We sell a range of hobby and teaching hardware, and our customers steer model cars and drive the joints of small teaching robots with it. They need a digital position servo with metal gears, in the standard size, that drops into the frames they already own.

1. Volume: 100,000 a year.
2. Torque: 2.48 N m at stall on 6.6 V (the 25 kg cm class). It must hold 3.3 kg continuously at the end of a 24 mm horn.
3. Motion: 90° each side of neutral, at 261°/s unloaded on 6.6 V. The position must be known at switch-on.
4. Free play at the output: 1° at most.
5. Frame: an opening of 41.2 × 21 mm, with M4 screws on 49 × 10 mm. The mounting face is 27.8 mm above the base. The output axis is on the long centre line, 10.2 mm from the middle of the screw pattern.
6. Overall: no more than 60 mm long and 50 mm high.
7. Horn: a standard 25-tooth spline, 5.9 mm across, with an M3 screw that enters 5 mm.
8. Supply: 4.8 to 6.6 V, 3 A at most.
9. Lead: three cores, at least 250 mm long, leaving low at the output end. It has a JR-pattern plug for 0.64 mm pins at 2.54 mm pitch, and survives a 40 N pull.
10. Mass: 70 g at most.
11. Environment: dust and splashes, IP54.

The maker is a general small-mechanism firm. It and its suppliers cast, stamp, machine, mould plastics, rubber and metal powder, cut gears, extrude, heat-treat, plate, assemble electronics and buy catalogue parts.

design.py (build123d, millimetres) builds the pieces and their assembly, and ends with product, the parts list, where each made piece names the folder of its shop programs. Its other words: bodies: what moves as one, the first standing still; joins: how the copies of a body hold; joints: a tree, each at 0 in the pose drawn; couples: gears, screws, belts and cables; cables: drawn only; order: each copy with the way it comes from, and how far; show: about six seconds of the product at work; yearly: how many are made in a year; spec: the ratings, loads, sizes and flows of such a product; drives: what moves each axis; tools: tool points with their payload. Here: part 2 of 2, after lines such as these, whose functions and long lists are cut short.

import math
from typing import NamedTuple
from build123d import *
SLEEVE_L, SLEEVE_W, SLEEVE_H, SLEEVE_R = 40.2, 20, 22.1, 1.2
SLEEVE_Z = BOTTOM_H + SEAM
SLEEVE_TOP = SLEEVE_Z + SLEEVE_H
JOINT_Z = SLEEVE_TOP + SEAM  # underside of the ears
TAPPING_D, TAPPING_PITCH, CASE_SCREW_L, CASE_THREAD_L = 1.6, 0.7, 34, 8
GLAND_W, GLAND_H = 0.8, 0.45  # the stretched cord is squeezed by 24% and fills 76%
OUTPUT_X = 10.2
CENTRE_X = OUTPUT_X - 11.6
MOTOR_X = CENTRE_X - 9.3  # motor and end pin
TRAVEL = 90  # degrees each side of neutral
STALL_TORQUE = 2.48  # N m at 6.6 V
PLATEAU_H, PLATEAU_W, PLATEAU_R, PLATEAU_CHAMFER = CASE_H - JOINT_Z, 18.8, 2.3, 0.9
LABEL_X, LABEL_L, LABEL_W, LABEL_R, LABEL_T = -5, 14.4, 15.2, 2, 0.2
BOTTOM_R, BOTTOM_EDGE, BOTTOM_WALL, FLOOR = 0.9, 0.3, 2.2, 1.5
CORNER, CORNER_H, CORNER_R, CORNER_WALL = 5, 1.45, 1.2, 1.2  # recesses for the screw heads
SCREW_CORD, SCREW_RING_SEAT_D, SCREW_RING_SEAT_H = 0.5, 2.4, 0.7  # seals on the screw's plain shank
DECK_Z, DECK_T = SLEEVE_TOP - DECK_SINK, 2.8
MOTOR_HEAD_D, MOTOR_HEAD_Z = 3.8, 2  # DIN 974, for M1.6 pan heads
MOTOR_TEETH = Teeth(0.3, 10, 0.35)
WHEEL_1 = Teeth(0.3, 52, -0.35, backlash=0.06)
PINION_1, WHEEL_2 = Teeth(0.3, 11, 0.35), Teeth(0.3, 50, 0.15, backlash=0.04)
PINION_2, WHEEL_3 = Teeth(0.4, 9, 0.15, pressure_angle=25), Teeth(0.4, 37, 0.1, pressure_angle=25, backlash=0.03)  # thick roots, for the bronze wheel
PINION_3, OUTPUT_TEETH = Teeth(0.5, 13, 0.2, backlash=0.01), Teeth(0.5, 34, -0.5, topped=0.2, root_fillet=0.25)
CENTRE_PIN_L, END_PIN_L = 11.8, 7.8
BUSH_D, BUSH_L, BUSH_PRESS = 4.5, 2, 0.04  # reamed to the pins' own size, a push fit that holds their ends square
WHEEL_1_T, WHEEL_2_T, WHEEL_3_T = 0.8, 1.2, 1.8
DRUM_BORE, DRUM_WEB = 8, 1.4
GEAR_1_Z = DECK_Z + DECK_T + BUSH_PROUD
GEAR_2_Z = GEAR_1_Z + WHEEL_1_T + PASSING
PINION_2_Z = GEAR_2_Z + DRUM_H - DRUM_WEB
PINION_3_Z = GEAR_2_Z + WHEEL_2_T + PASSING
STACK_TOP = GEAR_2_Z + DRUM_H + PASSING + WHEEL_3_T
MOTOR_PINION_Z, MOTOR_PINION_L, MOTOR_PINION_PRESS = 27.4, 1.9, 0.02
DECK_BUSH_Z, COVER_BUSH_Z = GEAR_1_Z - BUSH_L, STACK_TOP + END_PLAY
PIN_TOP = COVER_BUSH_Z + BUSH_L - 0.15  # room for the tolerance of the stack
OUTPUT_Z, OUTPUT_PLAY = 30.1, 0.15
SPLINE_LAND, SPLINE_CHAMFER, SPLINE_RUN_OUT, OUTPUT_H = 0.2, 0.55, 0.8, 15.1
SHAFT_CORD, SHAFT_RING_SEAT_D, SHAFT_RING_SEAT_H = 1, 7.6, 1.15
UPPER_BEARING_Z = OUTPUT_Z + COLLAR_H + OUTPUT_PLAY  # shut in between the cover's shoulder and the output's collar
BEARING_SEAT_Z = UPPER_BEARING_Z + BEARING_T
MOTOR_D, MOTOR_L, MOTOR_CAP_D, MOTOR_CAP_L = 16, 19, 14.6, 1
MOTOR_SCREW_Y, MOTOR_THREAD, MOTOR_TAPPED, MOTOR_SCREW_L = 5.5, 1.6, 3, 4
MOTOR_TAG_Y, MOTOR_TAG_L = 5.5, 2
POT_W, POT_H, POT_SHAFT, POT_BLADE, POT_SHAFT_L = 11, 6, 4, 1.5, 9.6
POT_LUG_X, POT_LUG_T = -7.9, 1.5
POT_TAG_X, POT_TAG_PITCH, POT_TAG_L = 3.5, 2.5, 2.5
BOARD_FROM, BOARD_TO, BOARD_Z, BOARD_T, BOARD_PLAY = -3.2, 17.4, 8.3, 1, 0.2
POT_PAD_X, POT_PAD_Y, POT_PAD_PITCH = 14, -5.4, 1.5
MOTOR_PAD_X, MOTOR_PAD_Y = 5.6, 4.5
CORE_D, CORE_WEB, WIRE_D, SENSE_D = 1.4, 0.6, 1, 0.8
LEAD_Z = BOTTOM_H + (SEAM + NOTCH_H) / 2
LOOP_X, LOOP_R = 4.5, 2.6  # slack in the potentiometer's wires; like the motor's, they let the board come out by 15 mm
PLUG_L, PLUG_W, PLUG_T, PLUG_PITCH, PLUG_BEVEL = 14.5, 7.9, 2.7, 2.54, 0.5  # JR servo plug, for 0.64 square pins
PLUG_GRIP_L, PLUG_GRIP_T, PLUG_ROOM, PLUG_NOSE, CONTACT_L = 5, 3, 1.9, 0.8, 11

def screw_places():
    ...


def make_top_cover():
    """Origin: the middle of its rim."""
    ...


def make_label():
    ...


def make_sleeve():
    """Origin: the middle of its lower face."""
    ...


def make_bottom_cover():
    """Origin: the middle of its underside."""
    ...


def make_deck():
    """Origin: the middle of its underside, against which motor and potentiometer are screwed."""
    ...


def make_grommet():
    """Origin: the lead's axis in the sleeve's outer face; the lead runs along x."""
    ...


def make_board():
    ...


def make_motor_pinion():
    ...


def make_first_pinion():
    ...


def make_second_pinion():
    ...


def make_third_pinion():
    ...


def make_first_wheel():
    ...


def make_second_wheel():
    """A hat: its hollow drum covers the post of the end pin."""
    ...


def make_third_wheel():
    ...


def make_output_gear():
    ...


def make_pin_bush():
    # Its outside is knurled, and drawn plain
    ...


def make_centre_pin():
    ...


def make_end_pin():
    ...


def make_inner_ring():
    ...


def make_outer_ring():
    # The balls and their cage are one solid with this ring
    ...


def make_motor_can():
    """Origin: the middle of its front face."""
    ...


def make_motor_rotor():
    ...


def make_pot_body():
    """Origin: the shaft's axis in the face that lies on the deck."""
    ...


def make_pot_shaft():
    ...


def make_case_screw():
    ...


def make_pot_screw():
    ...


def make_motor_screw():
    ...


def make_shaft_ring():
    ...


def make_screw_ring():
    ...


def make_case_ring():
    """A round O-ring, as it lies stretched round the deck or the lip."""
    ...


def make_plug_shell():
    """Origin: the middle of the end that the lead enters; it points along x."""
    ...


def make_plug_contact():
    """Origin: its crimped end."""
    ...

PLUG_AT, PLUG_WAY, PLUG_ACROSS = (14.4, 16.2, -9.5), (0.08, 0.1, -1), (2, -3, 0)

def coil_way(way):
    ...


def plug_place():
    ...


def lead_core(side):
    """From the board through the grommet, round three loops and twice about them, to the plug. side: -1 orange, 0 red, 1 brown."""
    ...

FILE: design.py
def motor_wire(side):
    """Along the floor, and up and back to its pad in a hairpin."""
    tag_z = DECK_Z - MOTOR_L - MOTOR_CAP_L - 0.85 * MOTOR_TAG_L
    y, bend_x, lower, upper = side * MOTOR_PAD_Y, MOTOR_PAD_X + 1, FLOOR + 0.6 * WIRE_D, BOARD_Z - WIRE_D / 2
    return [
        ["frame", [MOTOR_X + 0.15, side * MOTOR_TAG_Y, tag_z], [1, 0, 0]],
        ["frame", [0, y, lower], [1, 0, 0]],
        ["frame", [bend_x, y, lower], [1, 0, 0]],
        ["frame", [bend_x + (upper - lower) / 2, y, (upper + lower) / 2], [0, 0, 1]],
        ["frame", [bend_x, y, upper], [-1, 0, 0]],
        ["frame", [MOTOR_PAD_X - 1, y, upper], [-1, 0, 0]],
    ]


def pot_wire(side):
    tag_x, tag_y, upper = OUTPUT_X + POT_TAG_X, side * POT_TAG_PITCH, DECK_Z - POT_H - 0.85 * POT_TAG_L
    pad_y, pad_z, lower = POT_PAD_Y + side * POT_PAD_PITCH, BOARD_Z + BOARD_T, upper - 2 * LOOP_R
    return [
        ["frame", [tag_x - 0.15, tag_y, upper], [-1, 0, 0]],
        ["frame", [LOOP_X, pad_y, upper], [-1, 0, 0]],
        ["frame", [LOOP_X - LOOP_R, pad_y, upper - LOOP_R], [0, 0, -1]],
        ["frame", [LOOP_X, pad_y, lower], [1, 0, 0]],
        ["frame", [POT_PAD_X - lower + pad_z, pad_y, lower], [1, 0, 0]],
        ["frame", [POT_PAD_X, pad_y, pad_z], [0, 0, -1]],
    ]


def meshed(teeth, side, other, other_angle):
    """The angle at which a gear meshes with another that stands on its +x (side 1) or -x (side -1) side."""
    facing = 0 if side > 0 else 180
    other_phase = (180 - facing - other_angle) * other.count / 360
    return (facing - (0.5 - other_phase) * 360 / teeth.count) % (360 / teeth.count)


GEAR_3_ANGLE = meshed(PINION_3, 1, OUTPUT_TEETH, 0)
GEAR_2_ANGLE = meshed(PINION_2, 1, WHEEL_3, GEAR_3_ANGLE)
GEAR_1_ANGLE = meshed(PINION_1, -1, WHEEL_2, GEAR_2_ANGLE)
MOTOR_ANGLE = meshed(MOTOR_TEETH, 1, WHEEL_1, GEAR_1_ANGLE)

if __name__ == "__main__":
    bush, inner_ring, outer_ring, case_ring = make_pin_bush(), make_inner_ring(), make_outer_ring(), make_case_ring()
    case_screw, screw_ring, motor_screw, contact = make_case_screw(), make_screw_ring(), make_motor_screw(), make_plug_contact()
    corners = [place.position for place in screw_places().local_locations]
    assembly = Compound(children=[
        Location((0, 0, SLEEVE_Z)) * make_sleeve(),  # Sleeve-1
        Location((0, 0, JOINT_Z)) * make_top_cover(),  # Top cover-1
        Location((0, 0, 0)) * make_bottom_cover(),  # Bottom cover-1
        Location((0, 0, DECK_Z)) * make_deck(),  # Deck-1
        Location((LABEL_X, 0, JOINT_Z + PLATEAU_H - LABEL_T)) * make_label(),  # Label-1
        Location((0, 0, SLEEVE_TOP + GLAND_H / 2)) * case_ring,  # Case ring-1
        Location((0, 0, SLEEVE_Z - GLAND_H / 2)) * case_ring,  # Case ring-2
        *[Location((at.X, at.Y, CORNER_H), (180, 0, 0)) * case_screw for at in corners],  # Case screw
        *[Location((at.X, at.Y, CORNER_H + SCREW_RING_SEAT_H / 2)) * screw_ring for at in corners],  # Screw ring
        Location((CENTRE_X, 0, DECK_BUSH_Z)) * bush,  # Pin bush-1
        *[Location((x, 0, COVER_BUSH_Z + BUSH_L), (180, 0, 0)) * bush for x in (CENTRE_X, MOTOR_X)],  # Pin bush
        Location((CENTRE_X, 0, PIN_TOP - CENTRE_PIN_L)) * make_centre_pin(),  # Centre pin-1
        Location((MOTOR_X, 0, PIN_TOP - END_PIN_L)) * make_end_pin(),  # End pin-1
        Location((MOTOR_X, 0, DECK_Z)) * make_motor_can(),  # Motor can-1
        Location((MOTOR_X, 0, DECK_Z)) * make_motor_rotor(),  # Motor rotor-1
        *[Location((MOTOR_X, side * MOTOR_SCREW_Y, DECK_Z + MOTOR_HEAD_Z)) * motor_screw for side in (-1, 1)],  # Motor screw
        Location((MOTOR_X, 0, MOTOR_PINION_Z), (0, 0, MOTOR_ANGLE)) * make_motor_pinion(),  # Motor pinion-1
        Location((CENTRE_X, 0, GEAR_1_Z), (0, 0, GEAR_1_ANGLE)) * make_first_wheel(),  # First wheel-1
        Location((CENTRE_X, 0, GEAR_1_Z), (0, 0, GEAR_1_ANGLE)) * make_first_pinion(),  # First pinion-1
        Location((MOTOR_X, 0, GEAR_2_Z), (0, 0, GEAR_2_ANGLE)) * make_second_wheel(),  # Second wheel-1
        Location((MOTOR_X, 0, PINION_2_Z), (0, 0, GEAR_2_ANGLE)) * make_second_pinion(),  # Second pinion-1
        Location((CENTRE_X, 0, STACK_TOP - WHEEL_3_T), (0, 0, GEAR_3_ANGLE)) * make_third_wheel(),  # Third wheel-1
        Location((CENTRE_X, 0, PINION_3_Z), (0, 0, GEAR_3_ANGLE)) * make_third_pinion(),  # Third pinion-1
        Location((OUTPUT_X, 0, OUTPUT_Z)) * make_output_gear(),  # Output gear-1
        *[Location((OUTPUT_X, 0, z)) * inner_ring for z in (OUTPUT_Z, UPPER_BEARING_Z)],  # Bearing inner ring
        *[Location((OUTPUT_X, 0, z)) * outer_ring for z in (OUTPUT_Z, UPPER_BEARING_Z)],  # Bearing outer ring
        Location((OUTPUT_X, 0, BEARING_SEAT_Z + SHAFT_RING_SEAT_H / 2)) * make_shaft_ring(),  # Shaft ring-1
        Location((OUTPUT_X, 0, DECK_Z)) * make_pot_body(),  # Potentiometer body-1
        Location((OUTPUT_X, 0, DECK_Z)) * make_pot_shaft(),  # Potentiometer shaft-1
        Location((OUTPUT_X + POT_LUG_X, 0, DECK_Z - POT_H), (180, 0, 0)) * make_pot_screw(),  # Potentiometer screw-1
        Location((0, 0, BOARD_Z)) * make_board(),  # Board-1
        Location((SLEEVE_L / 2, 0, LEAD_Z)) * make_grommet(),  # Grommet-1
        plug_place() * make_plug_shell(),  # Plug shell-1
        *[plug_place() * Pos(PLUG_L - PLUG_NOSE - CONTACT_L, side * PLUG_PITCH, 0) * contact for side in (-1, 0, 1)],  # Plug contact
    ])

MOTOR = "brushed DC motor 16 x 20, three poles, 6.6 V, 11900 rpm, stall 15 mN m at 2.9 A"
POT = "servo potentiometer 5k linear, 11 mm, 220 deg of track, no end stops, blade shaft"
BEARING = "ball bearing MR106, open, 6 x 10 x 2.5"
PLUG = "JR servo plug, 3 crimp contacts at 2.54, 3 A"
NYLON = {"material": "PA6-GF30", "finish": "#1d1f20 plastic"}
PINION_STEEL = {"material": "case-hardening steel 16MnCr5", "finish": "steel"}
BRASS = {"material": "brass C360", "finish": "brass"}
ABOVE, BELOW = [0, 0, 1], [0, 0, -1]


def copies(name, count):
    return [f"{name}-{k + 1}" for k in range(count)]


def hinge(name, x, z):
    return {"name": name, "type": "hinge", "on": "frame", "moves": name, "at": [x, 0, z], "axis": [0, 0, 1]}


product = {
    "name": "Digital metal-gear servo, 25 kg cm",
    "yearly": 100000,
    "pieces": {
        "Top cover": {"folder": "top_cover", **NYLON},
        "Bottom cover": {"folder": "bottom_cover", **NYLON},
        "Deck": {"folder": "deck", **NYLON},
        "Sleeve": {"folder": "sleeve", "material": "aluminium 6063-T6", "finish": "#0a94e6 anodised aluminium"},
        "Label": {"folder": "label", "material": "PET", "finish": "#2a2a2c plastic"},
        "Grommet": {"folder": "grommet", "material": "rubber NBR", "finish": "black rubber"},
        "Board": {"folder": "board", "material": "FR4", "finish": "green"},
        "Motor pinion": {"folder": "motor_pinion", **BRASS},
        "First wheel": {"folder": "first_wheel", "material": "alloy steel 42CrMo4", "finish": "blackened steel"},
        "First pinion": {"folder": "first_pinion", **PINION_STEEL},
        "Second wheel": {"folder": "second_wheel", **BRASS},
        "Second pinion": {"folder": "second_pinion", **PINION_STEEL},
        "Third wheel": {"folder": "third_wheel", "material": "phosphor bronze", "finish": "#d4aa55 bronze"},
        "Third pinion": {"folder": "third_pinion", **PINION_STEEL},
        "Output gear": {"folder": "output_gear", "material": "stainless steel 420", "finish": "stainless steel"},
        "Pin bush": {"folder": "pin_bush", **BRASS},
        "Motor can": {
            "bought": MOTOR, "material": "steel", "finish": "zinc steel", "grams": 12.5,
            "threads": [
                {"male": False, "d": MOTOR_THREAD, "pitch": 0.35, "from": [0, side * MOTOR_SCREW_Y, 0], "to": [0, side * MOTOR_SCREW_Y, -MOTOR_TAPPED]}
                for side in (-1, 1)
            ],
        },
        "Motor rotor": {"bought": MOTOR, "material": "steel", "finish": "steel", "grams": 4.5},
        "Potentiometer body": {"bought": POT, "material": "PBT", "finish": "dark green plastic", "grams": 1.1},
        "Potentiometer shaft": {"bought": POT, "material": "acetal", "finish": "black plastic", "grams": 0.2},
        "Bearing inner ring": {"bought": BEARING, "material": "bearing steel", "finish": "steel", "grams": 0.2},
        "Bearing outer ring": {"bought": BEARING, "material": "bearing steel", "finish": "steel", "grams": 0.4},
        "Centre pin": {"bought": "needle roller 1.5 x 11.8, hardened steel, DIN 5402", "material": "hardened steel", "finish": "steel", "grams": 0.16},
        "End pin": {"bought": "needle roller 1.5 x 7.8, hardened steel, DIN 5402", "material": "hardened steel", "finish": "steel", "grams": 0.11},
        "Case ring": {"bought": "O-ring 34 x 0.6, NBR", "material": "rubber NBR", "finish": "black rubber", "grams": 0.04},
        "Shaft ring": {"bought": "ORING 6x1", "material": "rubber NBR", "finish": "black rubber"},
        "Screw ring": {"bought": "ORING 1.6x0.5", "material": "rubber NBR", "finish": "black rubber"},
        "Case screw": {
            "bought": "thread-forming screw for plastics 1.6 x 34, plain shank, large pan head, cross recess", "material": "steel", "finish": "blackened steel", "grams": 0.6,
            "threads": [{"male": True, "d": TAPPING_D, "pitch": -TAPPING_PITCH, "from": [0, 0, CASE_THREAD_L - CASE_SCREW_L], "to": [0, 0, -CASE_SCREW_L]}],
        },
        "Potentiometer screw": {"bought": "TAPPING 1.6x6"},
        "Motor screw": {"bought": "ISO7045 M1.6x4"},  # bought with a locking patch on the thread
        "Plug shell": {"bought": PLUG, "material": "PA66", "finish": "black plastic", "grams": 0.25},
        "Plug contact": {"bought": PLUG, "material": "brass", "finish": "tin", "grams": 0.08},
    },
    "bodies": {
        "frame": ["Sleeve-1"],
        "output": ["Output gear-1", "Bearing outer ring-1", "Bearing inner ring-2", "Potentiometer shaft-1"],
        "third gear": ["Third wheel-1", "Third pinion-1"],
        "second gear": ["Second wheel-1", "Second pinion-1"],
        "first gear": ["First wheel-1", "First pinion-1"],
        "rotor": ["Motor rotor-1", "Motor pinion-1"],
    },
    "joins": [
        ["Motor pinion-1", "Motor rotor-1", "press"],
        ["First pinion-1", "First wheel-1", "press"],
        ["Second pinion-1", "Second wheel-1", "press"],
        ["Third pinion-1", "Third wheel-1", "press"],
        ["Pin bush-1", "Deck-1", "press"],
        ["Pin bush-2", "Top cover-1", "press"],
        ["Pin bush-3", "Top cover-1", "press"],
        ["End pin-1", "Deck-1", "press"],
        ["Bearing inner ring-1", "Deck-1", "press"],
        ["Bearing outer ring-2", "Top cover-1", "press"],
        ["Label-1", "Top cover-1", "glue"],
    ],
    "joints": [
        {**hinge("output", OUTPUT_X, UPPER_BEARING_Z), "range": [-TRAVEL, TRAVEL]},
        hinge("third gear", CENTRE_X, STACK_TOP - WHEEL_3_T),
        hinge("second gear", MOTOR_X, PINION_2_Z + DRUM_WEB),
        hinge("first gear", CENTRE_X, GEAR_1_Z + WHEEL_1_T),
        hinge("rotor", MOTOR_X, DECK_Z),
    ],
    "couples": [
        {"follows": "third gear", "drive": "output", "ratio": -OUTPUT_TEETH.count / PINION_3.count, "between": ["Third pinion-1", "Output gear-1"]},
        {"follows": "second gear", "drive": "third gear", "ratio": -WHEEL_3.count / PINION_2.count, "between": ["Second pinion-1", "Third wheel-1"]},
        {"follows": "first gear", "drive": "second gear", "ratio": -WHEEL_2.count / PINION_1.count, "between": ["First pinion-1", "Second wheel-1"]},
        {"follows": "rotor", "drive": "first gear", "ratio": -WHEEL_1.count / MOTOR_TEETH.count, "between": ["Motor pinion-1", "First wheel-1"]},
    ],
    # 15 mN m x 254 x 0.65 = 2.48 N m at stall, a third of it lastingly; 11900 rpm / 254 = 281 deg/s, less friction
    "drives": [{"joint": "output", "by": ["Motor can-1", "Motor rotor-1"], "rated": 0.8, "peak": STALL_TORQUE, "speed": 261, "brake": False}],
    "tools": [{"on": "Output gear-1", "at": [OUTPUT_X, 0, OUTPUT_Z + OUTPUT_H], "payload_kg": 3.3}],
    # Rails: V+, 4.8 to 6.6 V and 2.9 A at stall, from the host over the red and brown cores to J1; +3V3, 10 mA, from regulator U2.
    # Command: the orange core, J1 to controller U1. Motor: interlocked H-bridge Q1 to Q4 (12 A), which drives, coasts or brakes; J2, two wires to its tags.
    # Potentiometer: +3V3, wiper to U1 and ground, three wires; off its track the wiper reads zero. No holding brake, fan or stop button: the host cuts the supply.
    # U1's firmware closes the loop, keeps to the range, brakes the motor to rest before each reversal, creeps back to the track from a zero reading and ends a stall after 8 s; it is not written here
    "cables": [
        *[{"d": CORE_D, "finish": colour, "through": lead_core(side)} for side, colour in ((-1, "#f58a0a plastic"), (0, "#d0121f plastic"), (1, "#4a2226 plastic"))],
        *[{"d": WIRE_D, "finish": colour, "through": motor_wire(side)} for side, colour in ((-1, "red plastic"), (1, "black plastic"))],
        *[{"d": SENSE_D, "finish": colour, "through": pot_wire(side)} for side, colour in ((-1, "red plastic"), (0, "white plastic"), (1, "black plastic"))],
    ],

    # Motor and potentiometer go in with their wires on, and the board with lead and grommet; the five loose ends are soldered at the sleeve's open end.
    "order": [
        {"group": "first gear", "steps": [{"put": ["First wheel-1"]}, {"put": ["First pinion-1"], "from": ABOVE, "travel": 5}]},
        {"group": "second gear", "steps": [{"put": ["Second wheel-1"]}, {"put": ["Second pinion-1"], "from": ABOVE, "travel": 5}]},
        {"group": "third gear", "steps": [{"put": ["Third pinion-1"]}, {"put": ["Third wheel-1"], "from": ABOVE, "travel": 5}]},
        {"group": "motor", "steps": [{"put": ["Motor can-1", "Motor rotor-1"]}, {"put": ["Motor pinion-1"], "from": ABOVE, "travel": 5}]},
        {"group": "top", "steps": [
            {"put": ["Top cover-1"]},
            {"put": ["Pin bush-2", "Pin bush-3", "Shaft ring-1"], "from": BELOW, "travel": 14},
            {"put": ["Bearing inner ring-2", "Bearing outer ring-2"], "from": BELOW, "travel": 14},
        ]},
        {"group": "deck", "steps": [
            {"put": ["Deck-1"]},
            {"put": ["Pin bush-1", "End pin-1"], "from": ABOVE, "travel": 10},
            {"put": ["Bearing inner ring-1", "Bearing outer ring-1"], "from": ABOVE, "travel": 6},
            {"put": ["Potentiometer body-1", "Potentiometer shaft-1"], "from": BELOW, "travel": 15},
            {"put": ["Potentiometer screw-1"], "from": BELOW, "travel": 10},
            {"put": ["@first gear"], "from": [0, -1, 0], "travel": 22},
            {"put": ["Centre pin-1"], "from": ABOVE, "travel": 12},
            {"put": ["@motor"], "from": BELOW, "travel": 15},
            {"put": copies("Motor screw", 2), "from": ABOVE, "travel": 15},
        ]},
        {"put": ["Sleeve-1"]},
        {"put": ["@deck"], "from": ABOVE, "travel": 28},
        {"put": ["Case ring-1"], "from": ABOVE, "travel": 14},
        {"put": ["@second gear"], "from": ABOVE, "travel": 12},
        {"put": ["Output gear-1"], "from": ABOVE, "travel": 12},
        {"put": ["@third gear"], "from": ABOVE, "travel": 16},
        {"put": ["@top"], "from": ABOVE, "travel": 20},
        {"put": ["Board-1"], "from": BELOW, "travel": 12},
        {"put": ["Grommet-1"], "from": BELOW, "travel": 8},
        {"put": ["Plug shell-1", *copies("Plug contact", 3)], "from": list(coil_way(PLUG_WAY).normalized()), "travel": 10},
        {"group": "bottom", "steps": [
            {"put": ["Bottom cover-1"]},
            {"put": ["Case ring-2"], "from": ABOVE, "travel": 5},
            {"put": copies("Screw ring", 4), "from": BELOW, "travel": 5},
        ]},
        {"put": ["@bottom"], "from": BELOW, "travel": 10},
        {"put": copies("Case screw", 4), "from": BELOW, "travel": 36},
        {"put": ["Label-1"], "from": ABOVE, "travel": 10},
    ],
    "show": [
        {"move": {"output": TRAVEL}, "seconds": 1},
        {"move": {"output": -TRAVEL}, "seconds": 2},
        {"move": {"output": 45}, "seconds": 1.5},
        {"move": {"output": -30}, "seconds": 1},
        {"move": {"output": 0}, "seconds": 0.5},
    ],
    "spec": {"grams": 60, "volts": 6.6, "ip": 54, "mates": [["Output gear-1", "M3"]], "loads": [{"joint": "output", "newton_metres": STALL_TORQUE}]},
}
